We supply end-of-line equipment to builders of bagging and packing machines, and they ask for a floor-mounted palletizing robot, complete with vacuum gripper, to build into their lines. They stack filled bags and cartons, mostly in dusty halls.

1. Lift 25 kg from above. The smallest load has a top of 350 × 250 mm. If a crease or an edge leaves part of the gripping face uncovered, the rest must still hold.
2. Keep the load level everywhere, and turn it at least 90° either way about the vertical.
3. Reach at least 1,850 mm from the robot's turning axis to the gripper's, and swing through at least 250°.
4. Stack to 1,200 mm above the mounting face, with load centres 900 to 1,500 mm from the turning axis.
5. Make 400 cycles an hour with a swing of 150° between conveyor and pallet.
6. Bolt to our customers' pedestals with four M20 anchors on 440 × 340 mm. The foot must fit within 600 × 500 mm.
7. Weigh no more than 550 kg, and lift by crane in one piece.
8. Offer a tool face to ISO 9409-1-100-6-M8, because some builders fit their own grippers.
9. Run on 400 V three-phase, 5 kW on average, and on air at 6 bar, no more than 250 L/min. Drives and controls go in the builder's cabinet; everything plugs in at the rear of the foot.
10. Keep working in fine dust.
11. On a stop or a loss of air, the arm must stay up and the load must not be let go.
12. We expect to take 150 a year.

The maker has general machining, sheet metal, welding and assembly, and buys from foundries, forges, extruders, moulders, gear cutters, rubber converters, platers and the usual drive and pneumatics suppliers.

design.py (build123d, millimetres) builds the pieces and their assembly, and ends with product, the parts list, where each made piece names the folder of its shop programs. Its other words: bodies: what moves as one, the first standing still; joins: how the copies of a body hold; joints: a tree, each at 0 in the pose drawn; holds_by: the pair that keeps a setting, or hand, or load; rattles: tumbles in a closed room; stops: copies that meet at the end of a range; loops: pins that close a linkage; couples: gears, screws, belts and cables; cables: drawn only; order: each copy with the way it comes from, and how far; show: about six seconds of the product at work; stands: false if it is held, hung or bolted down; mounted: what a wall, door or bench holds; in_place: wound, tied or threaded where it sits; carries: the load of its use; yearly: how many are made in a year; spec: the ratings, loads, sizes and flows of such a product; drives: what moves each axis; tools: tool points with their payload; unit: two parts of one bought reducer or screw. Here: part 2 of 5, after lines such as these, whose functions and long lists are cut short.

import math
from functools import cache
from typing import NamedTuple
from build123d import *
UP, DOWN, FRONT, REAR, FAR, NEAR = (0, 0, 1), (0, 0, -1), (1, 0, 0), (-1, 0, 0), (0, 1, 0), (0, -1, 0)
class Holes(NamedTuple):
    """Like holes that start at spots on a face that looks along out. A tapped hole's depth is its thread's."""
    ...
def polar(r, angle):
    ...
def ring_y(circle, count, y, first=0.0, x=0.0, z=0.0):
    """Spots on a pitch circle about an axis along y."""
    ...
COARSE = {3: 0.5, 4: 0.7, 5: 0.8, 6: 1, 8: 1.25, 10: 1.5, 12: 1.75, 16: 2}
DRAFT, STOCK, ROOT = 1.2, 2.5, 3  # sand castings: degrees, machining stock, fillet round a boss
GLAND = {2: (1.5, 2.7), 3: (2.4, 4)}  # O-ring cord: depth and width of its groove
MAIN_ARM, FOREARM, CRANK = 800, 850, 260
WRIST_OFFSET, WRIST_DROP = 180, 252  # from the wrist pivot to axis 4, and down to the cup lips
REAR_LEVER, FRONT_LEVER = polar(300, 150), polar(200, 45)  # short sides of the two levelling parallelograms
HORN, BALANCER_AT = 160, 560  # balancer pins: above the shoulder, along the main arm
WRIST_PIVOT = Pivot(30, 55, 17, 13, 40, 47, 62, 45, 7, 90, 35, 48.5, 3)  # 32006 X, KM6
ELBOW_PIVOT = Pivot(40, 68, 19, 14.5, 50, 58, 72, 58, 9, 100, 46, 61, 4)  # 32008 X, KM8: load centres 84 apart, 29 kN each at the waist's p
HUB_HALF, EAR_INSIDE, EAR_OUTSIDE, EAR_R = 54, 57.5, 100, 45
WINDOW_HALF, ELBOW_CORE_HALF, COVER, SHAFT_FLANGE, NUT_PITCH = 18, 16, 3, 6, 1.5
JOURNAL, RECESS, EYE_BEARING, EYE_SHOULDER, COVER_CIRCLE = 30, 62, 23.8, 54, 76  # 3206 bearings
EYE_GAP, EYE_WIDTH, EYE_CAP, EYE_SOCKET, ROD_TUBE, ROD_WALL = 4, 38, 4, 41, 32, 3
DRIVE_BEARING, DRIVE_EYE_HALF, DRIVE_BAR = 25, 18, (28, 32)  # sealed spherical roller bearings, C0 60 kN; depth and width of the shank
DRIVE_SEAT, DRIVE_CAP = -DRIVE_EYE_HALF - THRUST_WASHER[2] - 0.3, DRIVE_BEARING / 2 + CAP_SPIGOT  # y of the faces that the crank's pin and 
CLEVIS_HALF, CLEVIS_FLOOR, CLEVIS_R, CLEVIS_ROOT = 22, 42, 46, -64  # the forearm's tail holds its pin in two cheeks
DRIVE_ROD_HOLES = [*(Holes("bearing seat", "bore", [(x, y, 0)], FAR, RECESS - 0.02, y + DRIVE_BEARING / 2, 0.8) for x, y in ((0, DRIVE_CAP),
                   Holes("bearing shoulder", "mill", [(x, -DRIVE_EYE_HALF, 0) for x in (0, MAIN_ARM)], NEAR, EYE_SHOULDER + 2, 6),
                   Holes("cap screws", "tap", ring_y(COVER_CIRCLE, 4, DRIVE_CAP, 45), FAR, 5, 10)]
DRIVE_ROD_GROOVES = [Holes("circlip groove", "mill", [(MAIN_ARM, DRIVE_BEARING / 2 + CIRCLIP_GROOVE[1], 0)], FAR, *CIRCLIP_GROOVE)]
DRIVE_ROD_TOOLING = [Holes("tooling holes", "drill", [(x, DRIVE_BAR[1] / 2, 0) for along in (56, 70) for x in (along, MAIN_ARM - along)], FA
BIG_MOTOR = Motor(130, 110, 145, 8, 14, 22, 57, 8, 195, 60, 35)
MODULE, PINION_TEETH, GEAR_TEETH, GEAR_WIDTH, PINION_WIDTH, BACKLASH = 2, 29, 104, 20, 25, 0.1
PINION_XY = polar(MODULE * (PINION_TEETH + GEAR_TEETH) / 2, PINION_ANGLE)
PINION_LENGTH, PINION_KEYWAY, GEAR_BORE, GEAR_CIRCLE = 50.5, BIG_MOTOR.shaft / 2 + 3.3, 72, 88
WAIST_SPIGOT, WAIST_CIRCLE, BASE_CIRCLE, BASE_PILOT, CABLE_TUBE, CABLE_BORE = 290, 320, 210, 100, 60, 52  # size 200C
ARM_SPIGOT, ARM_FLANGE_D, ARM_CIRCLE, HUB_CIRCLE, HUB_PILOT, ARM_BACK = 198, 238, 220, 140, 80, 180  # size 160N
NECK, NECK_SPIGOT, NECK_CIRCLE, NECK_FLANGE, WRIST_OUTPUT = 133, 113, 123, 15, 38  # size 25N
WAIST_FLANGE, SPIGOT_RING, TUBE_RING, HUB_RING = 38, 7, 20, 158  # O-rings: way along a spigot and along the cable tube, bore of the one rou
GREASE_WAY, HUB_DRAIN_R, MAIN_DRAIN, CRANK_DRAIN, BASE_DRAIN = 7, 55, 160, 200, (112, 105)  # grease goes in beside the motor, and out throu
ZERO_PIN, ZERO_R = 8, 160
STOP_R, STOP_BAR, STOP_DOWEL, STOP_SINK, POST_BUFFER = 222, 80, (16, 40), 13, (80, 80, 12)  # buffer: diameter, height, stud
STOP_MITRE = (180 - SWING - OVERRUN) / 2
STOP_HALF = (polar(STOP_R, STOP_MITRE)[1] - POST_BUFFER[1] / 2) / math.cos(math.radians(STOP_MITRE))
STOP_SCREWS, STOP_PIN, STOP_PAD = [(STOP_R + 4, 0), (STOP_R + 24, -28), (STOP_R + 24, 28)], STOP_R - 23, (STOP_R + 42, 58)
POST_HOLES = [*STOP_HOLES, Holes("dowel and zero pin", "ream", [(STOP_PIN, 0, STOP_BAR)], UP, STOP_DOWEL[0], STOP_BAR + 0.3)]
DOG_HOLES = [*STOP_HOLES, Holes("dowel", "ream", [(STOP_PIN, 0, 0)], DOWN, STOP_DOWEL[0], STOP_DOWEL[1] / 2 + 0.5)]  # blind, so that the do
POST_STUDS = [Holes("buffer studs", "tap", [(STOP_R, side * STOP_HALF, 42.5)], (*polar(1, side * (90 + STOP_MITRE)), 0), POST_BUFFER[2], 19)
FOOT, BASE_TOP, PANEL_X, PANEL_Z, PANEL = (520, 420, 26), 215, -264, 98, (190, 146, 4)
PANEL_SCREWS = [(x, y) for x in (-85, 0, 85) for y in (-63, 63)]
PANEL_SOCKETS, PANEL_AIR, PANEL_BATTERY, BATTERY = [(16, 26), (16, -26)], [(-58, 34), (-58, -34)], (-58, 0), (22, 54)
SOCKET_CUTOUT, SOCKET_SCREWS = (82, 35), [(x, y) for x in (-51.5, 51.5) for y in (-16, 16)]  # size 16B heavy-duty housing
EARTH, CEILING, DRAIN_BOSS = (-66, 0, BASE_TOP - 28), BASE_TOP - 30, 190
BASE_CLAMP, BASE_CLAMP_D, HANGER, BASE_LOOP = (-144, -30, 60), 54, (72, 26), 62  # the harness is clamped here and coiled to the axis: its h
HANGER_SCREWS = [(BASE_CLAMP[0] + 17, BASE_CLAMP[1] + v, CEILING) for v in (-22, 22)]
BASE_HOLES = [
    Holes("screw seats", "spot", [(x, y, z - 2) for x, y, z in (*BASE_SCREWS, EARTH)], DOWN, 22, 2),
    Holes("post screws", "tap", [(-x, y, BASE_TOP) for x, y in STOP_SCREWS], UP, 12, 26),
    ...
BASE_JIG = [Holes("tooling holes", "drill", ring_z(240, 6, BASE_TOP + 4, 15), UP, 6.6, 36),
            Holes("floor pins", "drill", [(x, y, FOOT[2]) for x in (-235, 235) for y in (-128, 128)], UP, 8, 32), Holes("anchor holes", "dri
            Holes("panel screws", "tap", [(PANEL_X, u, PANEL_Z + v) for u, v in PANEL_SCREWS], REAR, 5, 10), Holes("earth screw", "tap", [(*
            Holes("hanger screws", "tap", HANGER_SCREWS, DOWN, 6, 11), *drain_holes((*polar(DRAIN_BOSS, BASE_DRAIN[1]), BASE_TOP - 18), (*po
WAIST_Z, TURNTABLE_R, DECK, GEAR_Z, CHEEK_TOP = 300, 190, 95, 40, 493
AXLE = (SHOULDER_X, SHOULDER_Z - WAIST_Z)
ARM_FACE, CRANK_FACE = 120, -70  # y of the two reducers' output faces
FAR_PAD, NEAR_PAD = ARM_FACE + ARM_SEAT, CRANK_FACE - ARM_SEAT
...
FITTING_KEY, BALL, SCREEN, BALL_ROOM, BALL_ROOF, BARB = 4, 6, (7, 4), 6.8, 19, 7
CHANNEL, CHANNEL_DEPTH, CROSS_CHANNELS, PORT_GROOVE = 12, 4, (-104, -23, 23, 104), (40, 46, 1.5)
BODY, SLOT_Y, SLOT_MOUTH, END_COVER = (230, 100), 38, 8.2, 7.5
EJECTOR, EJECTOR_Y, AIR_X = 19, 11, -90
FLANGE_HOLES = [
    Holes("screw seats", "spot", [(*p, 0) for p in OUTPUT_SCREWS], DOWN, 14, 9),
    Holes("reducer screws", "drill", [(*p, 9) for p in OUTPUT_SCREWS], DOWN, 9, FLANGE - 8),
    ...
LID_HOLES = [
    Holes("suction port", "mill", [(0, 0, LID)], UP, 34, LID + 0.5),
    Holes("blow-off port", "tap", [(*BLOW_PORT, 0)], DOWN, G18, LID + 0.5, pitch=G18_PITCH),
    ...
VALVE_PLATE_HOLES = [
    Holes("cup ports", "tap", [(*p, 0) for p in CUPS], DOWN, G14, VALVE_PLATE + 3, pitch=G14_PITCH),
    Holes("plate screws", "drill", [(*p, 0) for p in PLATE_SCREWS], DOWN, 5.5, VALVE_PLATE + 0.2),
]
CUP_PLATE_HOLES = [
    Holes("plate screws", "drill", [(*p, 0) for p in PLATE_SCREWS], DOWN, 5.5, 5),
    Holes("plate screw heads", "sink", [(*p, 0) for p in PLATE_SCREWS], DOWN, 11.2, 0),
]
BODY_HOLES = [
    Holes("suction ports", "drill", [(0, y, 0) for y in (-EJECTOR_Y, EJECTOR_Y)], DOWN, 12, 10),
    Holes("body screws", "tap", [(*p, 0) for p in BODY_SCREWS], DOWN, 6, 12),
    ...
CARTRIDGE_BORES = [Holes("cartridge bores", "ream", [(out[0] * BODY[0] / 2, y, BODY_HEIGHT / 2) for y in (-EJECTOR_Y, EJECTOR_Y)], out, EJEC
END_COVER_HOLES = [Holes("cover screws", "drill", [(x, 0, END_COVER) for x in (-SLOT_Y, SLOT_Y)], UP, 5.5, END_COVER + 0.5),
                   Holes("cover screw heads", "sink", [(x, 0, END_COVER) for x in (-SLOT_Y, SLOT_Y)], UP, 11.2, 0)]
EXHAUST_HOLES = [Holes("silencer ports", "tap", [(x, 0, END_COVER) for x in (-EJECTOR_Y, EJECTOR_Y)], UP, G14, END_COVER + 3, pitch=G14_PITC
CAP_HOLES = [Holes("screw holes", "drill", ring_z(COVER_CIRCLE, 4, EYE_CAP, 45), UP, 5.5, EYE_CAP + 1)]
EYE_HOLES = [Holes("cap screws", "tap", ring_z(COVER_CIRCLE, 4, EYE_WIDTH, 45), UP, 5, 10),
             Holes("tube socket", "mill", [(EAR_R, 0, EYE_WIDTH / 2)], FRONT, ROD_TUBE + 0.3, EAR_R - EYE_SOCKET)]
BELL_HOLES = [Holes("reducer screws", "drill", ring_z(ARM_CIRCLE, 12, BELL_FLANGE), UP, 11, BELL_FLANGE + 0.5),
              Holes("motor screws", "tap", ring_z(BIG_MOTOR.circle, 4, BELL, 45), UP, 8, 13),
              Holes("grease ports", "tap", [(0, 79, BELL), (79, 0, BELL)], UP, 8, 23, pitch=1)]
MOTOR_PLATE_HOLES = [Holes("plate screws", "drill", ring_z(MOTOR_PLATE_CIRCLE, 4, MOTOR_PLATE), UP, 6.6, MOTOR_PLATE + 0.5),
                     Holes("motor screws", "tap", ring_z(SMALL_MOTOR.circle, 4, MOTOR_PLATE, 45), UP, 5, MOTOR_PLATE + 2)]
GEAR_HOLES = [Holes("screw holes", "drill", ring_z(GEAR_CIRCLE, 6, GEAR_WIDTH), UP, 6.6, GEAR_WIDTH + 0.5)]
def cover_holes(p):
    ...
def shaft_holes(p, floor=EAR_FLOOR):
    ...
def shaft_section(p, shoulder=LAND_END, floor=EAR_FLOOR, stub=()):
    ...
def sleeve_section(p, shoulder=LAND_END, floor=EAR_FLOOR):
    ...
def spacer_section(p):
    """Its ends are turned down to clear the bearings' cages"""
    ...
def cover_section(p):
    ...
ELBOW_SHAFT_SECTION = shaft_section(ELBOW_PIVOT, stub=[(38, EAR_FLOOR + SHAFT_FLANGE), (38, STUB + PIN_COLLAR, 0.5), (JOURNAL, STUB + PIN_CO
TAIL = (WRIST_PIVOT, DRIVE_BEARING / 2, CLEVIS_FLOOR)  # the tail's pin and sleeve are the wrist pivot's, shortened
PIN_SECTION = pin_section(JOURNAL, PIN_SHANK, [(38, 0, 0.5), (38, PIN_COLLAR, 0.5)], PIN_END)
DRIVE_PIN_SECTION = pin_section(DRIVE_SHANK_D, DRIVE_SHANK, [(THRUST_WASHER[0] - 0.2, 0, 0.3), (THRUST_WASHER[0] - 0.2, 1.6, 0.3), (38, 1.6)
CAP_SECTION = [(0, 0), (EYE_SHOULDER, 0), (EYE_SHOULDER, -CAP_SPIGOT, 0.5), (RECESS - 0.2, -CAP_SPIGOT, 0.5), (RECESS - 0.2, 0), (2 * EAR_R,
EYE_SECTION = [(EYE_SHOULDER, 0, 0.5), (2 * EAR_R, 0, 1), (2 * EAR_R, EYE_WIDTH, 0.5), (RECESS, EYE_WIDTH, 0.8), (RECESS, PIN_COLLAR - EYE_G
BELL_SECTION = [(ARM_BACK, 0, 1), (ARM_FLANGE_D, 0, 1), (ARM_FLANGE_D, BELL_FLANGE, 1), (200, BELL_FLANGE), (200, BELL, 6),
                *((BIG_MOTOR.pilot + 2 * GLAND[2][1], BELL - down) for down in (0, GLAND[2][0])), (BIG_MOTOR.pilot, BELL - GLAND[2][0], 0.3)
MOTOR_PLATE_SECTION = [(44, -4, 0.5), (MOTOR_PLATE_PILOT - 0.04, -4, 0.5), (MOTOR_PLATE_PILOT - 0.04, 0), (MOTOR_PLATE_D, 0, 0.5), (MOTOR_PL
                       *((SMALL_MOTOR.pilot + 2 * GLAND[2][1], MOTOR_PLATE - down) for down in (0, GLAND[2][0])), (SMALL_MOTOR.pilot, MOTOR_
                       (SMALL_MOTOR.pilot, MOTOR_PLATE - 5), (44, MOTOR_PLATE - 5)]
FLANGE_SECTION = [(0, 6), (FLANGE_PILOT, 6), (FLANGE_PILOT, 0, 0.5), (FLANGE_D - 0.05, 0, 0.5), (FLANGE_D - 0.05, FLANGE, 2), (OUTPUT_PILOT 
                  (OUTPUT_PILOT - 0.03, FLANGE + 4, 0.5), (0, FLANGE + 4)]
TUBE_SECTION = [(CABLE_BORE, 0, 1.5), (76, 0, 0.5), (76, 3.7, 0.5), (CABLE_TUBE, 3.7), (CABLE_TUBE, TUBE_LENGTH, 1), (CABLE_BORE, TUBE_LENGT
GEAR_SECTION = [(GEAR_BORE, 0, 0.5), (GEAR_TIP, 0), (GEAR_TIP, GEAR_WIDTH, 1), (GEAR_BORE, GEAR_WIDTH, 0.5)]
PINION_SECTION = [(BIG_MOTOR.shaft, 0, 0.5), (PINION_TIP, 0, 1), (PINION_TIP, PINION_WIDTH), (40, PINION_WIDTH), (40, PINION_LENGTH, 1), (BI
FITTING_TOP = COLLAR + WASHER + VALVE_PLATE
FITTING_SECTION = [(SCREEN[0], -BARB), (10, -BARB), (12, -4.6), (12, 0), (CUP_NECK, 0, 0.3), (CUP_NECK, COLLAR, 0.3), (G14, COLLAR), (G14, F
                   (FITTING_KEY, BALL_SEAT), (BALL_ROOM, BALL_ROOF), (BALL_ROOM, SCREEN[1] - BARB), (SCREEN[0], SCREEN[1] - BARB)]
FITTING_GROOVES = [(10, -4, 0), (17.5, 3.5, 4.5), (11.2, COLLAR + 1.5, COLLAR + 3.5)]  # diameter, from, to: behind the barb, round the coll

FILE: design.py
# ================================================================ Modelling helpers

def corners(section):
    """A half section as (radius, z) points, with its chamfers drawn out."""
    points, out = [Vector(p[0] / 2, p[1]) for p in section], []
    for k, (here, row) in enumerate(zip(points, section)):
        beside = (points[k - 1], points[(k + 1) % len(points)])
        out += [here + (other - here).normalized() * row[2] for other in beside] if len(row) > 2 else [here]
    return [(p.X, p.Y) for p in out]


def turned(section):
    with BuildPart() as part:
        with BuildSketch(Plane.XZ):
            with BuildLine():
                Polyline(corners(section), close=True)
            make_face()
        revolve(axis=Axis.Z)
    return part.part


def stepped(*steps, start=0.0, bore=0.0):
    """A round body from z = start up through (diameter, to z) steps."""
    section, z = [(bore, start)], start
    for d, top in steps:
        section, z = [*section, (d, z), (d, top)], top
    return turned([*section, (bore, z)])


def ring_groove(d, cord, z):
    """The room for an O-ring on a spigot of diameter d."""
    depth, width = GLAND[cord]
    return stepped((d + 1, z + width / 2), start=z - width / 2, bore=d - 2 * depth)


def facing(spot, out, along=None):
    """The place at spot whose z looks along out."""
    return Location(Plane(origin=spot, x_dir=along or (NEAR if out[0] else FRONT), z_dir=out))


def tap_drill(holes):
    """Pitch, core diameter and drilled depth of tapped holes."""
    pitch = holes.pitch or COARSE[holes.d]
    return pitch, round(holes.d - pitch + 0.001, 1), holes.depth + 2 * pitch


def cut_holes(table):
    """Cuts a table of holes into the piece that is being built."""
    for holes in table:
        d, deep = holes.d, holes.depth
        section = [(0, 0), (d + 2 * holes.lead, 0), *([(d, -holes.lead)] if holes.lead else []), (d, -deep)]
        if holes.kind in ("tap", "ream"):
            d, deep = tap_drill(holes)[1:] if holes.kind == "tap" else (d - 0.2, deep + 1)
            section += [(d, -holes.depth), (d, -deep)]
        point = d / 2 * math.tan(math.radians(20)) if holes.kind in ("drill", "tap", "ream") else 0
        cutter = turned([(0, 0), (d, 0), (0, -d / 2)] if holes.kind == "sink" else [*section, (0, -deep - point)])
        add([facing(spot, holes.out) * cutter for spot in holes.spots], mode=Mode.SUBTRACT)


def belt(*circles):
    """The face inside a taut belt round circles (x, y, radius), given anticlockwise."""
    ways = [math.degrees(math.atan2(b[1] - a[1], b[0] - a[0]) - math.acos((a[2] - b[2]) / math.dist(a[:2], b[:2])))
            for a, b in zip(circles, (*circles[1:], circles[0]))]
    rim = lambda circle, way: Vector(circle[:2]) + Vector(polar(circle[2], way))
    edges = []
    for k, (circle, way) in enumerate(zip(circles, ways)):
        middle = ways[k - 1] + (way - ways[k - 1]) % 360 / 2
        edges += [Edge.make_three_point_arc(rim(circle, ways[k - 1]), rim(circle, middle), rim(circle, way)),
                  Edge.make_line(rim(circle, way), rim(circles[(k + 1) % len(circles)], way))]
    return Face(Wire(edges))


def oblong(x0, x1, y0, y1, r=4):
    return belt((x0 + r, y0 + r, r), (x1 - r, y0 + r, r), (x1 - r, y1 - r, r), (x0 + r, y1 - r, r))


def disc(x, y, r):
    return Face(Wire.make_circle(r, Plane((x, y, 0))))


def drafted(face, up, down=0.0, plane=Plane.XY, edge=0.0, draft=DRAFT):
    """A body that draws from the sand both ways from a face on the parting plane; edge rounds its far rims."""
    halves = []
    for height, below in ((up, False), (down, True)):
        if height:
            half = Solid.extrude_taper(face, (0, 0, height), draft) if draft else Solid.extrude(face, (0, 0, height))
            if edge:
                half = half.fillet(edge, half.faces().sort_by(Axis.Z)[-1].edges())
            halves.append(half.mirror(Plane.XY) if below else half)
    return plane.location * (halves[0].fuse(halves[1]) if len(halves) > 1 else halves[0])


def sideways(face, y, to, edge=0.0, draft=DRAFT):
    """A drafted body on an outline in (x, z), from y to another y."""
    return drafted(face, max(y - to, 0), max(to - y, 0), Plane.XZ.offset(-y), edge, draft)


def boss(centre, r, y, to):
    """A drafted boss about centre = (x, z) that grows with a fillet out of the wall at y."""
    height = abs(to - y)
    with BuildPart() as part:
        with BuildSketch(Plane.XZ) as section:
            Polygon((0, -3), (r + ROOT + 0.2, -3), (r + ROOT + 0.2, -0.1), (r, -0.1), (r - height * math.tan(math.radians(DRAFT)), height), (0, height), align=None)
            fillet(section.vertices().sort_by_distance((r, 0, 0))[0], ROOT)
        revolve(axis=Axis.Z)
    return facing((centre[0], y, centre[1]), FAR if to > y else NEAR) * part.part


def barrel(x, r, y0, y1, edge=0.0):
    """A boss along y on the parting plane z = 0; its ends are drafted, and reach y0 and y1 at its rim."""
    lean = math.tan(math.radians(DRAFT))
    body = Solid.make_cylinder(r, y1 - y0 + 40, Plane((x, y0 - 20, 0), x_dir=DOWN, z_dir=FAR))
    for y, side in ((y0, -1), (y1, 1)):
        body = body.split(Plane((x, y, r), z_dir=(0, side, lean)), Keep.BOTTOM)
    if edge:
        body = body.fillet(edge, body.edges().filter_by(GeomType.LINE, reverse=True))
    half = body.split(Plane.XY)
    return half.fuse(half.rotate(Axis((x, 0, 0), FAR), 180))


def box_section(x, y0, y1, z0, z1, r):
    """A rounded box section across x whose sides lean in from the parting z = 0."""
    lean = math.radians(DRAFT)
    edges = []
    for y, z, u, v in ((y1, z1, 1, 1), (y0, z1, -1, 1), (y0, z0, -1, -1), (y1, z0, 1, -1)):
        centre = Vector(x, y - u * ((abs(z) - r) * math.tan(lean) + r / math.cos(lean)), z - v * r)
        arc = [centre + Vector(0, u * math.cos(a), v * math.sin(a)) * r for a in (lean, math.pi / 4, math.pi / 2)]
        if u == v:
            edges += [Edge.make_line((x, y, 0), arc[0]), Edge.make_three_point_arc(*arc)]
        else:
            edges += [Edge.make_line(edges[-1] @ 1, arc[2]), Edge.make_three_point_arc(*arc[::-1]), Edge.make_line(arc[0], (x, y, 0))]
    return Wire(edges)


def row_at(rows, x):
    """The row at x, on curves that pass through the given rows and never overshoot them."""
    rates = [[(v - u) / (b[0] - a[0]) for u, v in zip(a, b)] for a, b in zip(rows, rows[1:])]
    slopes = [rates[0], *([2 * p * q / (p + q) if p * q > 0 else 0 for p, q in zip(a, b)] for a, b in zip(rates, rates[1:])), rates[-1]]
    k = max(i for i in range(len(rows) - 1) if rows[i][0] <= x)
    h = rows[k + 1][0] - rows[k][0]
    t = (x - rows[k][0]) / h
    return [(1 + 2 * t) * (1 - t) ** 2 * a + t * (1 - t) ** 2 * h * p + t * t * (3 - 2 * t) * b + t * t * (t - 1) * h * q
            for a, b, p, q in zip(rows[k], rows[k + 1], slopes[k], slopes[k + 1])]


def beam(rows, start, end, wall=0.0):
    """A link lofted through its rows from start to end; with wall, the room inside it."""
    count = round((end - start) / 40)
    even = [row_at(rows, start + (end - start) * k / count) for k in range(count + 1)]
    return Solid.make_loft([box_section(x, y0 + wall, y1 - wall, z0 + wall, z1 - wall, max(r - wall, 5)) for x, y0, y1, z0, z1, r in even])


def gear_outline(teeth):
    """Involute teeth of 20 degrees, one of them on +x."""
    pitch, pressure = MODULE * teeth / 2, math.radians(20)
    base, root, tip = pitch * math.cos(pressure), pitch - 1.25 * MODULE, pitch + 1.1 * MODULE
    involute = lambda a: math.tan(a) - a
    half = lambda r: math.degrees((math.pi * MODULE / 2 - BACKLASH) / (2 * pitch) + involute(pressure) - involute(math.acos(min(base / r, 1))))
    radii = [max(base, root) + (tip - max(base, root)) * t for t in (0, 0.15, 0.4, 0.7, 1)]
    edges = []
    for k in range(teeth):
        at = 360 * k / teeth
        for side in (-1, 1):
            edges.append(Edge.make_spline([Vector(polar(r, at + side * half(r))) for r in radii]))
            if base > root:
                edges.append(Edge.make_line(polar(root, at + side * half(root)), polar(base, at + side * half(base))))
        edges += [Edge.make_line(polar(tip, at - half(tip)), polar(tip, at + half(tip))),
                  Edge.make_three_point_arc(*(polar(root, at + a) for a in (half(root), 180 / teeth, 360 / teeth - half(root))))]
    return Face(Wire(edges))


# ================================================================ Castings
# Each has an outside (the pattern's shape, with stock on its pads) and, all but crank and triangle, cores; make_...() machines it.

def face_off(pads):
    """Mills the stock off pads: (outline on the plane across out, level of the finished face, out)."""
    for outline, level, out in pads:
        plane = Plane.XY.offset(level) if out[2] else Plane.XZ.offset(-level) if out[1] else Plane.YZ.offset(level)
        extrude(plane.location * outline, 12, dir=out, mode=Mode.SUBTRACT)


BASE_PADS = [(oblong(-275, 265, -215, 215), 0, DOWN), (belt((0, 0, 138), *((10 - STOP_PAD[0], side * (STOP_PAD[1] - 10), 16) for side in (1, -1))), BASE_TOP, UP)]


@cache
def base_outside():
    with BuildPart() as part:
        parting = Plane.XY.offset(-4)
        add(drafted(oblong(-FOOT[0] / 2, FOOT[0] / 2, -FOOT[1] / 2, FOOT[1] / 2, 40), FOOT[2] + 4, plane=parting, edge=5))
        with BuildSketch(Plane.XZ) as cone:
            turns = {(200, FOOT[2] - 0.1): 4, (181, BASE_TOP - 7): 24, (134, BASE_TOP - 7): 5}
            Polygon((0, 10), (204.2, 10), (204.2, FOOT[2] - 0.1), *turns, (133.7, BASE_TOP + 4), (0, BASE_TOP + 4), align=None)
            for corner, r in turns.items():
                fillet(cone.vertices().sort_by_distance(corner)[0], r)
        revolve(axis=Axis.Z)
        add(drafted(oblong(PANEL_X - 7, -120, -104, 104, 8), 186, plane=parting, edge=6))
        add(drafted(oblong(-STOP_PAD[0], -100, -STOP_PAD[1], STOP_PAD[1], 6), BASE_TOP + 4 - 172, plane=Plane.XY.offset(172)))
        add(Rot(0, 0, BASE_DRAIN[1]) * drafted(oblong(120, DRAIN_BOSS + 2, -13, 13), BASE_TOP - 4 - 70, plane=Plane.XY.offset(70), edge=2))
        for angle in (24, 52, 128, -24, -52, -128):  # gussets beside the anchors
            rib = drafted(oblong(150, 246, -9, 9), 150, plane=Plane.XY.offset(20))
            add(Rot(0, 0, angle) * rib.split(Plane((244, 0, 30), z_dir=(2, 0, 1)), Keep.BOTTOM))
    return part.part


@cache
def base_cores():
    with BuildPart() as part:
        parting = Plane.XY.offset(-4)
        add(drafted(disc(0, 0, 189), BASE_TOP - 26, plane=parting, edge=14, draft=6))
        add(drafted(oblong(PANEL_X + 16, -120, -80, 80, 10), 170, plane=parting, edge=8))
        add(drafted(oblong(PANEL_X - 40, 200, -200, 200, 40), 0, 40, parting))  # print
        add(drafted(oblong(PANEL_X - 40, -120, -125, 125), 200, plane=parting).split(Plane.YZ.offset(PANEL_X), Keep.BOTTOM))  # forms the panel's face
        extrude(Plane.YZ.offset(PANEL_X).location * oblong(-75, 75, PANEL_Z - 52, PANEL_Z + 52, 12), 26, dir=FRONT)
    return [part.part]


def make_base():
    with BuildPart() as part:
        add(base_outside())
        add(base_cores(), mode=Mode.SUBTRACT)
        face_off(BASE_PADS)
        cut_holes(BASE_JIG + BASE_HOLES)
    return part.part


WAIST_PADS = [(disc(0, 0, TURNTABLE_R + 2), 0, DOWN), (oblong(PINION_XY[0] - 76, PINION_XY[0] + 76, PINION_XY[1] - 73, 6, 10), DECK, UP), (oblong(-56, 50, -47, 43, 10), DECK, UP),
              (disc(*AXLE, 126), FAR_PAD, FAR), (disc(*AXLE, 126), NEAR_PAD, NEAR),
              (oblong(DECK_HOLDER[0] - 24, DECK_HOLDER[0] + 24, -21, 40, 10), DECK_HOLDER[2], UP), (disc(*WAIST_LUG, 32), LOWER_SEAT, FAR), (disc(*WAIST_HORN, 29), BALANCER_SEAT, NEAR),
              (oblong(160, STOP_PAD[0] + 10, -STOP_PAD[1] - 6, STOP_PAD[1] + 6, 10), 0, DOWN), (oblong(-STOP_PIN - 22, -170, -26, 26, 10), 0, DOWN),
              (oblong(-10, 308, 118, 164, 10), CHEEK_TOP, UP), (oblong(106, 308, -116, -68, 10), CHEEK_TOP, UP)]  # it rests on the last two while its underside is milled


@cache
def turntable():
    with BuildPart() as part:
        add(Rot(90, 0, 0) * barrel(0, TURNTABLE_R, -30, DECK - 8, 8))
        add(sideways(oblong(PINION_XY[0] - 70, PINION_XY[0] + 70, 60, DECK + 6, 5), 0, PINION_XY[1] - 67))  # the motor's shelf
        add(drafted(oblong(-60, 44, 60, DECK + 4, 3), 42, 42, Plane.XZ))
        add(drafted(oblong(DECK_HOLDER[0] - 12, DECK_HOLDER[0] + 12, 75, DECK_HOLDER[2] + 4, 3), 40, 34, Plane.XZ))
    return part.part


@cache
def waist_outside():
    head, chin, horn = (*AXLE, 140), (190, 52, 40), (*WAIST_HORN, 38)
    with BuildPart() as part:
        add(sideways(belt((10, 60, 30), chin, head, horn, (*WAIST_LUG, 48)), 0, FAR_PAD - 3, 7))
        add(sideways(belt((40, 60, 30), chin, head, horn, (LIFT_X, *horn[1:])), 0, NEAR_PAD + 3, 7))
        add(sideways(belt((25, 135, 20), (150, 135, 20), (118, 270, 20), (28, 270, 20)), FAR_PAD - 2, FAR_PAD - 17, 5, 8), mode=Mode.SUBTRACT)
        add(sideways(belt((112, 130, 18), (215, 130, 18), (150, 205, 18)), NEAR_PAD + 2, NEAR_PAD + 17, 5, 8), mode=Mode.SUBTRACT)
        add([boss(AXLE, 124, FAR_PAD - 3, FAR_PAD + 3.5), boss(WAIST_LUG, 30, FAR_PAD - 3, LOWER_SEAT + 3.5),
             boss(AXLE, 124, NEAR_PAD + 3, NEAR_PAD - 3.5), boss(WAIST_HORN, 25, NEAR_PAD + 3, BALANCER_SEAT - 3.5)])
        add(drafted(oblong(LIFT_X - 23, LIFT_X + 23, 440, CHEEK_TOP + 4.6, 6), 18 - LIFT_YS[0], LIFT_YS[1] + 18, Plane.XZ))
        add(drafted(oblong(150, STOP_PAD[0] + 2, -3.5, 40, 4), STOP_PAD[1], STOP_PAD[1], Plane.XZ))  # the dog's seat
        add(drafted(oblong(-STOP_PIN - 15, -170, -3.5, 26, 3), 20, 20, Plane.XZ))  # the ear over the post
        add(turntable())
    return part.part


@cache
def waist_cores():
    with BuildSketch() as gap:
        Polygon((-70, 78), (140, 78), (160, 44), (207, 44), (275, 120), (320, 80), (450, 200), (450, 420), (330, 555), (-55, 520), align=None)
        fillet(gap.vertices(), 12)
    with BuildPart() as between:  # between the cheeks, and through the reducer seats
        add(drafted(gap.face(), 5 - CRANK_FACE, ARM_FACE + 5, Plane.XZ))
        add(turntable(), mode=Mode.SUBTRACT)
        for ((x, y, z), angle), (deep, wide) in zip(BUFFER_SEATS, ((48, 80), (48, 80), (48, 28), (70, 28))):  # the buffers' lugs
            lug = Pos(x, z) * Rot(0, 0, angle) * oblong(0, deep, -28, wide, 4)
            add(sideways(lug, y + math.copysign(55, y), y - math.copysign(BUFFER[0] / 2, y), draft=0), mode=Mode.SUBTRACT)
        add(sideways(disc(*AXLE, ARM_SPIGOT / 2 - 3), ARM_FACE, FAR_PAD + 30))
        add(sideways(disc(*AXLE, ARM_SPIGOT / 2 - 3), CRANK_FACE, NEAR_PAD - 30))
    with BuildPart() as gear_room:  # its print forms the flat underside
        add(Rot(90, 0, 0) * barrel(0, TURNTABLE_R + 0.5, -70, 10))
        split(bisect_by=Plane.XY.offset(-4), keep=Keep.BOTTOM)
        add(Rot(90, 0, 0) * barrel(0, WAIST_SPIGOT / 2 - 4, -40, 70, 6))
        add(Pos(*PINION_XY) * turned([(0, 30), (78, 30, 2), (78, 74, 2), (0, 74)]))  # room for the pinion
    return [between.part, gear_room.part]


def make_waist():
    with BuildPart() as part:
        add(waist_outside())
        add(waist_cores(), mode=Mode.SUBTRACT)
        face_off(WAIST_PADS)
        cut_holes(WAIST_JIG + WAIST_HOLES)
    return part.part


MAIN_PADS = [(disc(0, 0, MAIN_HUB_R + 1), ARM_FACE, FAR), (disc(MAIN_ARM, 0, FORK_R + 1), EAR_OUTSIDE, FAR), (disc(MAIN_ARM, 0, FORK_R + 1), -EAR_OUTSIDE, NEAR),
             (disc(BALANCER_AT, 0, 31), BALANCER_SEAT, NEAR), (disc(MAIN_WAY, 0, 36), BUSH_SEAT, NEAR), (disc(MAIN_EARTH, 0, 19), -EAR_OUTSIDE, NEAR), (disc(ZERO_R, 0, 19), ARM_FACE, FAR)]


@cache
def main_arm_outside():
    with BuildPart() as part:
        add(beam(MAIN_ROWS, 0, MAIN_ARM))
        add(barrel(0, MAIN_HUB_R, 34, ARM_FACE + STOCK, 6))
        add(barrel(MAIN_ARM, FORK_R, -EAR_OUTSIDE - STOCK, EAR_OUTSIDE + STOCK))
        add(drafted(oblong(*SPUR[:2], *SPUR_SIDES, 12), 0, SPUR[2], edge=2, draft=SPUR_DRAFT))
        add(barrel(BALANCER_AT, 30, BALANCER_SEAT - STOCK, -70))
        add([barrel(MAIN_WAY, 35, BUSH_SEAT - STOCK, -70), barrel(MAIN_EARTH, 13, -EAR_OUTSIDE - STOCK, -70), barrel(ZERO_R, 13, 100, ARM_FACE + STOCK)])
        (x, y, z), angle = FOLD_SEATS[0]
        add(drafted(oblong(x - 28, x + 28, y - 30, y + 30, 12), 0, 110).split(Plane((x, y, z), z_dir=ring_y(2, 1, 0, angle)[0])))
    return part.part


@cache
def main_arm_cores():
    with BuildPart() as part:
        add(beam(MAIN_ROWS, 20, MAIN_ARM - 62, MAIN_WALL))
        add(barrel(0, MAIN_HUB_R - 12, 45, 100))
        add(barrel(0, MAIN_HUB_R - 8, 92, 130), mode=Mode.SUBTRACT)  # the wall that the reducer is screwed to
        add(barrel(0, HUB_WAY / 2, -25, 60))  # cable entry on the shoulder axis
        add(barrel(MAIN_WAY, BUSH / 2 - 4, BUSH_SEAT - 40, -70))  # cable exit, cored so that its boss is no thicker than the wall
        add(drafted(oblong(THROATS[0], MAIN_ARM + 110, -EAR_INSIDE, EAR_INSIDE, 25), 90))
        add(drafted(oblong(THROATS[1], MAIN_ARM + 110, -EAR_INSIDE, EAR_INSIDE, 25), 0, 90))
        (x, _, z), angle = FOLD_SEATS[1]
        bridge = Pos(x, z) * Rot(0, 0, angle) * oblong(0, BRIDGE[1], -BRIDGE[0] / 2, BRIDGE[0] / 2)
        add(sideways(bridge, EAR_OUTSIDE, -EAR_OUTSIDE, draft=0), mode=Mode.SUBTRACT)
    return [part.part]


def make_main_arm():
    with BuildPart() as part:
        add(main_arm_outside())
        add(main_arm_cores(), mode=Mode.SUBTRACT)
        face_off(MAIN_PADS)
        cut_holes(MAIN_JIG + MAIN_HOLES)
    return part.part


FORE_PADS = [*((disc(x, 0, r + 1), out[1] * HUB_HALF, out) for x, r in ((-CRANK, CLEVIS_R), (0, PAD_R), (FOREARM, NOSE_R)) for out in (FAR, NEAR)),
             *((disc(x, 0, r + 1), -HUB_HALF, NEAR) for x, r in FORE_BOSSES)]


@cache
def forearm_outside():
    wide = HUB_HALF + STOCK
    with BuildPart() as quarter:  # the pad runs on over the nose's lower quarter, and ends in a step
        with BuildSketch(Plane.XZ.shift_origin((FOREARM, 0, 0))):
            Circle(NOSE_R + 0.4)
            Polygon(polar(PAD_R - 1, -112), polar(NOSE_R + 4, -72), (70, -70), (70, 0), (0, 0), align=None, mode=Mode.INTERSECT)
        extrude(amount=wide + 5, both=True)
        add(drafted(oblong(FOREARM - 70, FOREARM + 70, -wide - 0.6, wide + 0.6), 0, 70), mode=Mode.INTERSECT)
    with BuildPart() as part:
        add(beam(FORE_ROWS, -CRANK, FOREARM))
        under = Face(box_section(*FORE_ROWS[-1])).split(Plane.XY.offset(-20), Keep.BOTTOM)
        revolve(under, Axis((FOREARM, 0, 0), NEAR), 90)
        for x, r in ((-CRANK, CLEVIS_R), (0, PAD_R), (FOREARM, PAD_R)):
            add(barrel(x, r, -wide, wide))
        add(quarter.part)
        for x, r in FORE_BOSSES:
            add(barrel(x, r, -wide, -30))
    return part.part


@cache
def forearm_cores():
    with BuildPart() as part:
        add(beam(FORE_ROWS, 52, FOREARM - 48, FORE_WALL))
        add(drafted(oblong(FOLD_PAD - 40, FOLD_PAD + 40, -70, 18 - FORE_UNDER, 8), HUB_HALF, HUB_HALF, Plane.XZ, draft=0), mode=Mode.SUBTRACT)  # the belly is thick where it meets its buffer
        add(drafted(oblong(FOREARM - 70, FOREARM + 130, -WINDOW_HALF, WINDOW_HALF, 7), 70, 34, edge=5))  # cable window in the nose, open at the top for the plugs
        add(drafted(oblong(CLEVIS_ROOT - 30, 70, -ELBOW_CORE_HALF, ELBOW_CORE_HALF, 7), 56, 44, edge=5))
        add(drafted(oblong(-CRANK - 80, CLEVIS_ROOT, -CLEVIS_HALF, CLEVIS_HALF, 10), 95, 85))
    return [part.part]


def make_forearm():
    with BuildPart() as part:
        add(forearm_outside())
        add(forearm_cores(), mode=Mode.SUBTRACT)
        face_off(FORE_PADS)
        cut_holes(FORE_TOOLING + FORE_HOLES)
    return part.part


CRANK_PARTING = CRANK_FACE + 3
CRANK_PADS = [(disc(0, 0, 91), CRANK_FACE, NEAR), (disc(CRANK, 0, 41), DRIVE_SEAT, FAR)]


@cache
def crank_outside():
    with BuildPart() as part:
        add(sideways(belt((0, 0, CRANK_HUB_R), (CRANK, 0, CRANK_END_R)), CRANK_PARTING, CRANK_FACE + 30, 4))
        lean = math.tan(math.radians(SPUR_DRAFT))
        spur = belt(*((SPUR[0] + r + extra + down * lean, -down, r) for down, extra, r in ((SPUR[2] - 10, 0, 10), (SPUR[2] - 10, 18, 10), (20, 0, 26))))
        add(sideways(Rot(0, 0, ARM_STOPPED[0] - CRANK_STOPPED[0]) * spur, CRANK_PARTING, CRANK_FACE + 44, 3))
        add(sideways(disc(CRANK, 0, CRANK_END_R - 2), CRANK_PARTING, CRANK_FACE))
        add(sideways(belt((135, 0, 44), (176, 0, 32)), CRANK_FACE + 31, CRANK_FACE + 16, 5, 8), mode=Mode.SUBTRACT)
        add(sideways(disc(0, 0, 34), CRANK_FACE + 31, CRANK_FACE + 18, 5, 8), mode=Mode.SUBTRACT)
        add([boss((CRANK, 0), 38, CRANK_FACE + 30, DRIVE_SEAT + STOCK), boss((0, 0), 88, CRANK_PARTING, CRANK_FACE - 3)])
    return part.part


def make_crank():
    with BuildPart() as part:
        add(crank_outside())
        face_off(CRANK_PADS)
        cut_holes(CRANK_JIG + CRANK_HOLES)
    return part.part


DRIVE_ROD_PADS = [(disc(x, 0, EAR_R + 1), y, out) for x, far in ((0, DRIVE_CAP), (MAIN_ARM, DRIVE_EYE_HALF)) for y, out in ((far, FAR), (-DRIVE_EYE_HALF, NEAR))]


@cache
def drive_rod_outside():
    depth, width = DRIVE_BAR
    with BuildPart() as part:
        add(drafted(oblong(0, MAIN_ARM, -depth / 2, depth / 2), width / 2, width / 2, Plane.XZ, 3))
        for x, neck, far in ((0, 130, DRIVE_CAP), (MAIN_ARM, MAIN_ARM - 130, DRIVE_EYE_HALF)):
            add(drafted(belt((x, 0, EAR_R - 8), (neck, 0, depth / 2 - 4)), width / 2, width / 2, Plane.XZ, 3))
            add(drafted(disc(x, 0, EAR_R), DRIVE_EYE_HALF + STOCK, far + STOCK, Plane.XZ))
    return part.part


def drive_rod_cores():
    return [drafted(disc(x, 0, EYE_SHOULDER / 2 - 2), 45, 45, Plane.XZ) for x in (0, MAIN_ARM)]


def make_drive_rod():
    with BuildPart() as part:
        add(drive_rod_outside())
        add(drive_rod_cores(), mode=Mode.SUBTRACT)
        face_off(DRIVE_ROD_PADS)
        cut_holes(DRIVE_ROD_TOOLING + DRIVE_ROD_HOLES + DRIVE_ROD_GROOVES)
    return part.part


TRIANGLE_CORNERS = [(0, 0, 55), (*FRONT_LEVER, 38), (*REAR_LEVER, 40)]
TRIANGLE_PADS = [(disc(0, 0, 48), TRIANGLE_FRONT, FAR), (disc(*FRONT_LEVER, 31), UPPER_SEAT, FAR), (disc(*REAR_LEVER, 33), LOWER_SEAT, FAR)]


@cache
def triangle_outside():
    back, front = TRIANGLE_BACK, UPPER_SEAT - 3
    with BuildPart() as part:
        add(sideways(belt(*TRIANGLE_CORNERS), back, front, 4))
        add(sideways(belt((-12, 78, 18), (58, 128, 18), (-130, 133, 18)), front + 1, back - 1, draft=4), mode=Mode.SUBTRACT)
        for centre, r, y in (((0, 0), 46, TRIANGLE_FRONT), (FRONT_LEVER, 29, UPPER_SEAT), (REAR_LEVER, 31, LOWER_SEAT)):
            add(boss(centre, r, front, y + STOCK))
    return part.part


def make_triangle():
    with BuildPart() as part:
        add(triangle_outside())
        face_off(TRIANGLE_PADS)
        cut_holes(TRIANGLE_HOLES)
    return part.part

WRIST_PADS = [(disc(0, 0, NECK / 2 + 2), NECK_Z, DOWN), (disc(0, 0, 60), MOTOR_PAD, UP), (disc(*TOWER[:2], 30), TOWER[2], UP),
              (disc(-WRIST_OFFSET, 0, EAR_R + 2), EAR_OUTSIDE, FAR), (disc(-WRIST_OFFSET, 0, EAR_R + 2), -EAR_OUTSIDE, NEAR),
              (oblong(-126, -18, -19, 19, 10), LUG_PAD, FAR), (oblong(-86, -28, -14, 17, 10), SIDE_PAD, NEAR), (oblong(41, 70, -13, 27, 10), FRONT_PAD, NEAR)]


@cache
def wrist_outside():
    pivot = -WRIST_OFFSET
    with BuildPart() as part:
        add(drafted(belt((0, 0, WRIST_R), (pivot - 20, WRIST_R - 20, 20), (pivot - 20, 20 - WRIST_R, 20)), 46, WRIST_UNDER))
        fillet(part.faces().sort_by(Axis.Z)[0].edges(), WRIST_EDGE)
        with BuildSketch(Plane.XZ) as sky:  # the top falls from the ears to the motor deck
            Polygon((pivot - 60, 42), (pivot + 14, 42), (-112, WRIST_TOP), (100, WRIST_TOP), (100, 60), (pivot - 60, 60), align=None)
            fillet(sky.vertices().sort_by(Axis.X)[2:4], 40)
        extrude(amount=100, both=True, mode=Mode.SUBTRACT)
        fillet([e for e in part.edges() if e.bounding_box().min.Z > WRIST_TOP - 0.1 and abs((e @ 0 - e @ 1).Y) < 0.99 * e.length or e.bounding_box().min.Z > 41 and e.center().X < pivot], 4)
        split(bisect_by=Plane.YZ.offset(pivot))
        add(barrel(pivot, EAR_R, -EAR_OUTSIDE - STOCK, EAR_OUTSIDE + STOCK))
        for side in (1, -1):  # each ear's boss flows into the side
            flare = [(99.5, 0), (96, 1.5), (93, 4.5), (90.5, 10), (88, 17)]
            add(Solid.make_loft([Wire.make_circle(EAR_R - 0.8 - 0.42 * run, Plane((pivot + 1.42 * run, side * y, 0), x_dir=REAR, z_dir=FAR)) for y, run in flare]))
        with BuildSketch(Plane.XZ):  # neck
            with BuildLine():
                flank = Spline((NECK / 2 + 0.3, -69), (WRIST_R - WRIST_EDGE - 1.2, 0.3 - WRIST_UNDER), tangents=[(0.03, 1), (1, 0.3)], tangent_scalars=[1.5, 0.6])
                Polyline(flank @ 1, (0, 0.3 - WRIST_UNDER), (0, NECK_Z - STOCK), (NECK / 2, NECK_Z - STOCK), flank @ 0)
            make_face()
        revolve(axis=Axis.Z)
        add(drafted(disc(0, 0, 58), MOTOR_PAD + STOCK))
        add(drafted(oblong(TOWER[0] - TOWER_HALF, TOWER[0] + TOWER_HALF, -26, 26, 8), TOWER[2] + STOCK))
        add(drafted(oblong(-122, -22, 70, LUG_PAD + STOCK), 15, 15))
        add(drafted(oblong(-82, -32, SIDE_PAD - STOCK, -70, 2), 13, 10))
        add(drafted(oblong(45, 65, FRONT_PAD - STOCK, -50, 2), WRIST_TOP - 0.5, 9))
    return part.part


@cache
def wrist_cores():
    gear_room = turned([(0, -112), (104, -112), (107, NECK_Z - STOCK), (107, 6, 5), (54, 6), (54, MOTOR_PAD + STOCK), (52, 50), (0, 50)])
    pockets = [drafted(oblong(-108, -74, y - 20, y + 20, 14), 30, 52, Plane.XY.offset(WRIST_TOP - 1), 6, 3) for y in (-52, 52)]
    with BuildPart() as fork:
        add(drafted(oblong(-WRIST_OFFSET - 85, POCKET_X, -EAR_INSIDE, EAR_INSIDE), 65, 65))
        add(drafted(oblong(POCKET_X - 20, TOWER[0] + 15, -WINDOW_HALF, WINDOW_HALF, 8), *TUNNEL, edge=4))
        add(sideways(belt((POCKET_X - 8, -6, 5), (POCKET_X + 10, 4, 5)), 14, -14, draft=0))  # takes the edge off the tunnel's sill
        add(drafted(oblong(POCKET_X - 20, TOWER[0] - TOWER_HALF + 2, 1 - WINDOW_HALF, WINDOW_HALF - 1), 65))
    return [fork.part, gear_room, *pockets]


def make_wrist_housing():
    with BuildPart() as part:
        add(wrist_outside())
        add(wrist_cores(), mode=Mode.SUBTRACT)
        face_off([*WRIST_PADS, (belt(*PLUG_RELIEF), OIL_PLUG[1], NEAR)])
        cut_holes(WRIST_TOOLING + WRIST_HOLES)
    return part.part


# ================================================================ Turned pieces of the arm

def turned_piece(section, holes=()):
    with BuildPart() as part:
        add(turned(section))
        cut_holes(holes)
    return part.part


def make_wrist_shaft():
    return turned_piece(shaft_section(WRIST_PIVOT), shaft_holes(WRIST_PIVOT))


def make_elbow_shaft():
    return turned_piece(ELBOW_SHAFT_SECTION, shaft_holes(ELBOW_PIVOT))


def make_tail_pin():
    return turned_piece(shaft_section(*TAIL), shaft_holes(WRIST_PIVOT, CLEVIS_FLOOR))


def make_pivot_spacer():
    return turned_piece(spacer_section(WRIST_PIVOT))


def make_elbow_spacer():
    return turned_piece(spacer_section(ELBOW_PIVOT))


def make_pivot_sleeve():
    return turned_piece(sleeve_section(WRIST_PIVOT))


def make_elbow_sleeve():
    return turned_piece(sleeve_section(ELBOW_PIVOT))


def make_tail_sleeve():
    return turned_piece(sleeve_section(*TAIL))


def make_pivot_cover():
    return turned_piece(cover_section(WRIST_PIVOT), cover_holes(WRIST_PIVOT))


def make_elbow_cover():
    return turned_piece(cover_section(ELBOW_PIVOT), cover_holes(ELBOW_PIVOT))


def make_rod_pin():
    return turned_piece(PIN_SECTION)


def make_drive_pin():
    return turned_piece(DRIVE_PIN_SECTION)


def make_rod_eye():
    return turned_piece(EYE_SECTION, EYE_HOLES)


def make_eye_cap():
    return turned_piece(CAP_SECTION, CAP_HOLES)


def make_motor_bell():
    return turned_piece(BELL_SECTION, BELL_HOLES)


def make_motor_plate():
    return turned_piece(MOTOR_PLATE_SECTION, MOTOR_PLATE_HOLES)


def make_tool_flange():
    return turned_piece(FLANGE_SECTION, FLANGE_HOLES)


def make_cable_tube():
    with BuildPart() as part:
        add(turned(TUBE_SECTION))
        add(ring_groove(CABLE_TUBE, 2, TUBE_RING), mode=Mode.SUBTRACT)
    return part.part


def make_centre_gear():
    with BuildPart() as part:
        add(turned(GEAR_SECTION))
        extrude(gear_outline(GEAR_TEETH), GEAR_WIDTH + 1, both=True, mode=Mode.INTERSECT)
        cut_holes(GEAR_HOLES)
    return part.part


def make_pinion():
    with BuildPart() as part:
        add(turned(PINION_SECTION))
        extrude(gear_outline(PINION_TEETH), PINION_LENGTH + 1, both=True, mode=Mode.INTERSECT)
        Box(PINION_KEYWAY, BIG_MOTOR.key, PINION_LENGTH, align=(Align.MIN, Align.CENTER, Align.MIN), mode=Mode.SUBTRACT)  # DIN 6885 keyway
    return part.part


def rod_tube(centres):
    with BuildPart() as part:
        with BuildSketch(Plane.YZ.offset(EYE_SOCKET)):
            Circle(ROD_TUBE / 2)
            Circle(ROD_TUBE / 2 - ROD_WALL, mode=Mode.SUBTRACT)
        extrude(amount=centres - 2 * EYE_SOCKET)
    return part.part


def make_lower_tube():
    return rod_tube(MAIN_ARM)


def make_upper_tube():
    return rod_tube(FOREARM)


# ================================================================ Sheet and plate

def stop_block(holes):
    flare = STOP_BAR / 2 * math.tan(math.radians(STOP_MITRE))
    with BuildPart() as part:
        with BuildSketch():
            Polygon(*((STOP_R + u * STOP_BAR / 2, v * (STOP_HALF + u * flare)) for u, v in ((-1, -1), (1, -1), (1, 1), (-1, 1))), align=None)
        extrude(amount=STOP_BAR)
        cut_holes(holes)
    return part.part


def make_stop_post():
    return stop_block(POST_HOLES + POST_STUDS)


def make_stop_dog():
    return stop_block(DOG_HOLES)


HANGER_HOLES = [Holes("screw holes", "drill", HANGER_SCREWS, UP, 6.6, SHEET + 0.5)]


def hanger_leg():
    """The harness hanger below its bend, in (y, z)."""
    (_, y, z), half = BASE_CLAMP, HANGER[0] / 2
    with BuildSketch() as leg:
        with Locations((y, z)):
            Circle(half)
            Rectangle(2 * half, CEILING - 2 * SHEET - z, align=(Align.CENTER, Align.MIN))
            Circle(BASE_CLAMP_D / 2, mode=Mode.SUBTRACT)
    return leg.sketch


def make_hanger():
    (x, y, _), (width, foot) = BASE_CLAMP, HANGER
    with BuildPart() as part:
        extrude(Plane.YZ.offset(x).location * hanger_leg(), SHEET, dir=FRONT)
        with BuildSketch(Plane.XZ.offset(-y)), Locations((x + 2 * SHEET, CEILING - 2 * SHEET)):
            Circle(2 * SHEET)
            Circle(SHEET, mode=Mode.SUBTRACT)
            Rectangle(2 * SHEET, 2 * SHEET, align=(Align.MAX, Align.MIN), mode=Mode.INTERSECT)
            with Locations((0, SHEET)):
                Rectangle(foot - 2 * SHEET, SHEET, align=Align.MIN)
        extrude(amount=width / 2, both=True)
        cut_holes(HANGER_HOLES)
    return part.part


def lug_outline():
    return belt((LUG_SCREWS[0], 0, 20), (LUG_SCREWS[-1], 0, 20), (*LUG_PIN, 30))


LUG_HOLES = [Holes("pin seat", "bore", [(*LUG_PIN, 0)], DOWN, JOURNAL, LUG + 0.5, 0.5), Holes("screw holes", "drill", [(x, 0, 0) for x in LUG_SCREWS], DOWN, 11, LUG + 0.5),
             Holes("dowels", "ream", [(x, 0, 0) for x in LUG_DOWELS], DOWN, 8, LUG + 0.3)]


def make_wrist_lug():
    with BuildPart() as part:
        extrude(lug_outline(), LUG, dir=UP)
        cut_holes(LUG_HOLES)
    return part.part


HOLDER_SCREWS = [(WRIST_HOLDER[0] + u, WRIST_HOLDER[1] + v) for u, v in (polar(r, HOLDER_SLOPE + 90) for r in (-HOLDER_FEET, HOLDER_FEET))]
SIDE_BRACKET_HOLES = [Holes("holder screws", "tap", [(*p, SHEET) for p in HOLDER_SCREWS], UP, 4, SHEET + 2)]
FRONT_BRACKET_HOLES = [Holes("screw holes", "drill", [(x, FRONT_PAD, z) for x, z in FRONT_SCREWS], FAR, 6.6, SHEET + 0.5)]
PANEL_HOLES = [Holes("socket screws", "tap", [(x + u, y + v, PANEL[2]) for x, y in PANEL_SOCKETS for u, v in SOCKET_SCREWS], UP, 4, PANEL[2] + 2)]


def side_bracket_blank():
    with BuildSketch() as blank:
        Polygon(*SIDE_OUTLINE, align=None)
        fillet(blank.vertices(), 2)
        with Locations(*SIDE_SCREWS):
            Circle(3.3, mode=Mode.SUBTRACT)
    return blank.sketch


def make_side_bracket():
    with BuildPart() as part:
        extrude(side_bracket_blank(), SHEET, dir=UP)
        cut_holes(SIDE_BRACKET_HOLES)
    return part.part


def bracket_leg():
    """The front bracket below its bend, in (x, z): the screwed face and the strip that the signal cable is tied to."""
    top = SHELF_Z - SHEET
    with BuildSketch() as leg:
        Polygon((SHELF_X[0], top), (SHELF_X[0], BRACKET_FOOT), (STRIP_X, BRACKET_FOOT), (STRIP_X, STRIP_END), (SHELF_X[1], STRIP_END), (SHELF_X[1], top), align=None)
        fillet([v for v in leg.vertices() if v.Y < top - 1], 3)
        with Locations(*((TIES_X, z) for z in TIES_Z)), GridLocations(13, 0, 2, 1):
            Circle(2, mode=Mode.SUBTRACT)
    return leg.sketch


def bracket_shelf():
    """The front bracket beyond its bend, in (x, y)."""
    root = FRONT_PAD - 2 * SHEET
    with BuildSketch() as shelf:
        Polygon((SHELF_X[0], root), (SHELF_X[0], SHELF_END), (SHELF_X[1], SHELF_END), (SHELF_X[1], root), align=None)
        fillet(shelf.vertices().group_by(Axis.Y)[0], 3)
        with Locations(*BULKHEADS):
            Circle(BULKHEAD / 2 + 0.25, mode=Mode.SUBTRACT)
        with Locations(SIGNAL_AT):
            Circle(SIGNAL / 2 + 0.25, mode=Mode.SUBTRACT)
    return shelf.sketch


def make_front_bracket():
    with BuildPart() as part:
        extrude(Plane.XZ.offset(-FRONT_PAD).location * bracket_leg(), SHEET, dir=NEAR)
        with BuildSketch(Plane.YZ.offset(SHELF_X[0])), Locations((FRONT_PAD - 2 * SHEET, SHELF_Z - SHEET)):
            Circle(2 * SHEET)
            Circle(SHEET, mode=Mode.SUBTRACT)
            Rectangle(2 * SHEET, 2 * SHEET, align=Align.MIN, mode=Mode.INTERSECT)
        extrude(amount=SHELF_X[1] - SHELF_X[0])
        extrude(Pos(0, 0, SHELF_Z) * bracket_shelf(), SHEET, dir=UP)
        cut_holes(FRONT_BRACKET_HOLES)
    return part.part


def panel_blank():
    with BuildSketch() as blank:
        RectangleRounded(*PANEL[:2], 8)
        with Locations(*PANEL_SCREWS):
            Circle(2.75, mode=Mode.SUBTRACT)
        with Locations(*PANEL_SOCKETS):
            RectangleRounded(*SOCKET_CUTOUT, 3, mode=Mode.SUBTRACT)
        with Locations(*PANEL_AIR):
            Circle(BULKHEAD / 2 + 0.25, mode=Mode.SUBTRACT)
        with Locations(PANEL_BATTERY):
            Circle(BATTERY[0] / 2 + 0.25, mode=Mode.SUBTRACT)
    return blank.sketch


def make_panel():
    with BuildPart() as part:
        extrude(panel_blank(), PANEL[2])
        cut_holes(PANEL_HOLES)
    return part.part


# ================================================================ Gripper

def make_cup():
    """Bellows cup of two and a half folds; its neck, 1 mm tight, snaps behind the fitting's barb."""
    lip, waist, neck, w = CUP_D / 2, CUP_WAIST / 2, CUP_NECK / 2, CUP_WALL
    folds = [(waist - 1, 4.4), (lip + 3, 9.8), (waist - 1, 15.2), (lip + 2.3, 20.6)]
    with BuildPart() as part:
        with BuildSketch(Plane.XZ) as section:
            Polygon((lip - 0.9, 0), (lip, 0), (lip, 0.6), *folds, (neck, 28), (neck, CUP_HEIGHT), (4.5, CUP_HEIGHT), (4.5, CUP_HEIGHT - 4), (6.6, CUP_HEIGHT - 4),
                    (7.2, 27.7), *((r - 2.6 * w, z) for r, z in folds[::-1]), align=None)
            near = lambda spots: [v for v in section.vertices() if any(math.dist((v.X, v.Y), p) < 0.01 for p in spots)]
            inside = [(r - 2.6 * w, z) for r, z in folds]
            fillet(near(folds[1::2]), 2)
            fillet(near(inside[0::2]), 1.7)
            fillet(near(inside[1::2]), 0.8)
            fillet(near(folds[0::2]), 0.5)
            fillet(near([(neck, 28)]), 2)
        revolve(axis=Axis.Z)
    return part.part


def make_cup_fitting():
    with BuildPart() as part:
        add(turned(FITTING_SECTION))
        for d, start, end in FITTING_GROOVES:
            add(stepped((CUP_NECK + 1, end), start=start, bore=d), mode=Mode.SUBTRACT)
        with BuildSketch():
            RegularPolygon(FITTING_KEY / 2 + 0.05, 6, major_radius=False)
        extrude(amount=FITTING_TOP, both=True, mode=Mode.SUBTRACT)
    return part.part


def manifold_outline():
    return oblong(-MANIFOLD[0] / 2, MANIFOLD[0] / 2, -MANIFOLD[1] / 2, MANIFOLD[1] / 2, CORNER)


def cup_plate_blank():
    with BuildSketch() as blank:
        add(manifold_outline())
        with Locations(*CUPS):
            Circle(CUP_NECK / 2 + 0.4, mode=Mode.SUBTRACT)
    return blank.sketch


def make_cup_plate():
    """It covers the sealing washers, and takes side knocks off the fittings' threads."""
    with BuildPart() as part:
        extrude(cup_plate_blank(), CUP_PLATE, dir=UP)
        cut_holes(CUP_PLATE_HOLES)
    return part.part


def make_valve_plate():
    with BuildPart() as part:
        extrude(manifold_outline(), VALVE_PLATE, dir=UP)
        cut_holes(VALVE_PLATE_HOLES)
    return part.part


def gasket_blank():
    with BuildSketch() as blank:
        add(manifold_outline())
        with Locations(*CUPS):
            Circle(6.75, mode=Mode.SUBTRACT)
        with Locations(*PLATE_SCREWS):
            Circle(4.8, mode=Mode.SUBTRACT)  # these grip the gap washers
    return blank.sketch


def make_gasket():
    with BuildPart() as part:
        extrude(gasket_blank(), GASKET_SHEET)
    return part.part


CHANNELS = [((-3 * CUP_PITCH, j * CUP_PITCH), (3 * CUP_PITCH, j * CUP_PITCH)) for j in range(-2, 3)] + [((x, -2 * CUP_PITCH), (x, 2 * CUP_PITCH)) for x in CROSS_CHANNELS]


def make_lid():
    """The vacuum chamber is a grid of channels; the islands between them bear on the valve plate."""
    with BuildPart() as part:
        extrude(manifold_outline(), LID, dir=UP)
        with BuildSketch():
            for start, end in CHANNELS:
                add(belt((*start, CHANNEL / 2), (*end, CHANNEL / 2)))
        extrude(amount=CHANNEL_DEPTH, mode=Mode.SUBTRACT)
        add(stepped((PORT_GROOVE[1], LID), start=LID - PORT_GROOVE[2], bore=PORT_GROOVE[0]), mode=Mode.SUBTRACT)
        cut_holes(LID_HOLES)
    return part.part


def body_profile(bore=EJECTOR):
    """The extrusion: two bores for ejector cartridges and four T-slots."""
    with BuildSketch() as profile:
        RectangleRounded(BODY[1], BODY_HEIGHT, 2)
        with GridLocations(2 * SLOT_Y, BODY_HEIGHT - 3, 2, 2):
            Rectangle(SLOT_MOUTH, 3, mode=Mode.SUBTRACT)
        with GridLocations(2 * SLOT_Y, BODY_HEIGHT - 9.5, 2, 2):
            RectangleRounded(13.5, 4.5, 1, mode=Mode.SUBTRACT)
        with GridLocations(2 * EJECTOR_Y, 0, 2, 1):
            Circle(bore / 2, mode=Mode.SUBTRACT)
    return profile.sketch


def make_ejector_body():
    with BuildPart() as part:
        extrude(Pos(0, 0, BODY_HEIGHT / 2) * Plane.YZ.location * body_profile(), BODY[0] / 2, both=True)
        cut_holes(BODY_HOLES + CARTRIDGE_BORES)
    return part.part


def end_outline():
    with BuildSketch() as outline:
        RectangleRounded(BODY[1], BODY_HEIGHT, 3)
        with GridLocations(2 * SLOT_Y, BODY_HEIGHT, 2, 2):
            RectangleRounded(SLOT_MOUTH, 12, 3.5, mode=Mode.SUBTRACT)
    return outline.sketch


def make_end_cover():
    with BuildPart() as part:
        extrude(end_outline(), END_COVER)
        cut_holes(END_COVER_HOLES)
    return part.part


def make_exhaust_cover():
    with BuildPart() as part:
        extrude(end_outline(), END_COVER)
        cut_holes(END_COVER_HOLES + EXHAUST_HOLES)
    return part.part


def end_gasket_blank():
    with BuildSketch() as blank:
        add(end_outline())
        for y, r in ((EJECTOR_Y, 7), (SLOT_Y, 2.75)):
            with GridLocations(2 * y, 0, 2, 1):
                Circle(r, mode=Mode.SUBTRACT)
    return blank.sketch


def make_end_gasket():
    with BuildPart() as part:
        extrude(end_gasket_blank(), END_SHEET)
    return part.part


def adapter_outline():
    return oblong(-ADAPTER[0] / 2, ADAPTER[0] / 2, -ADAPTER[1] / 2, ADAPTER[1] / 2, 8)
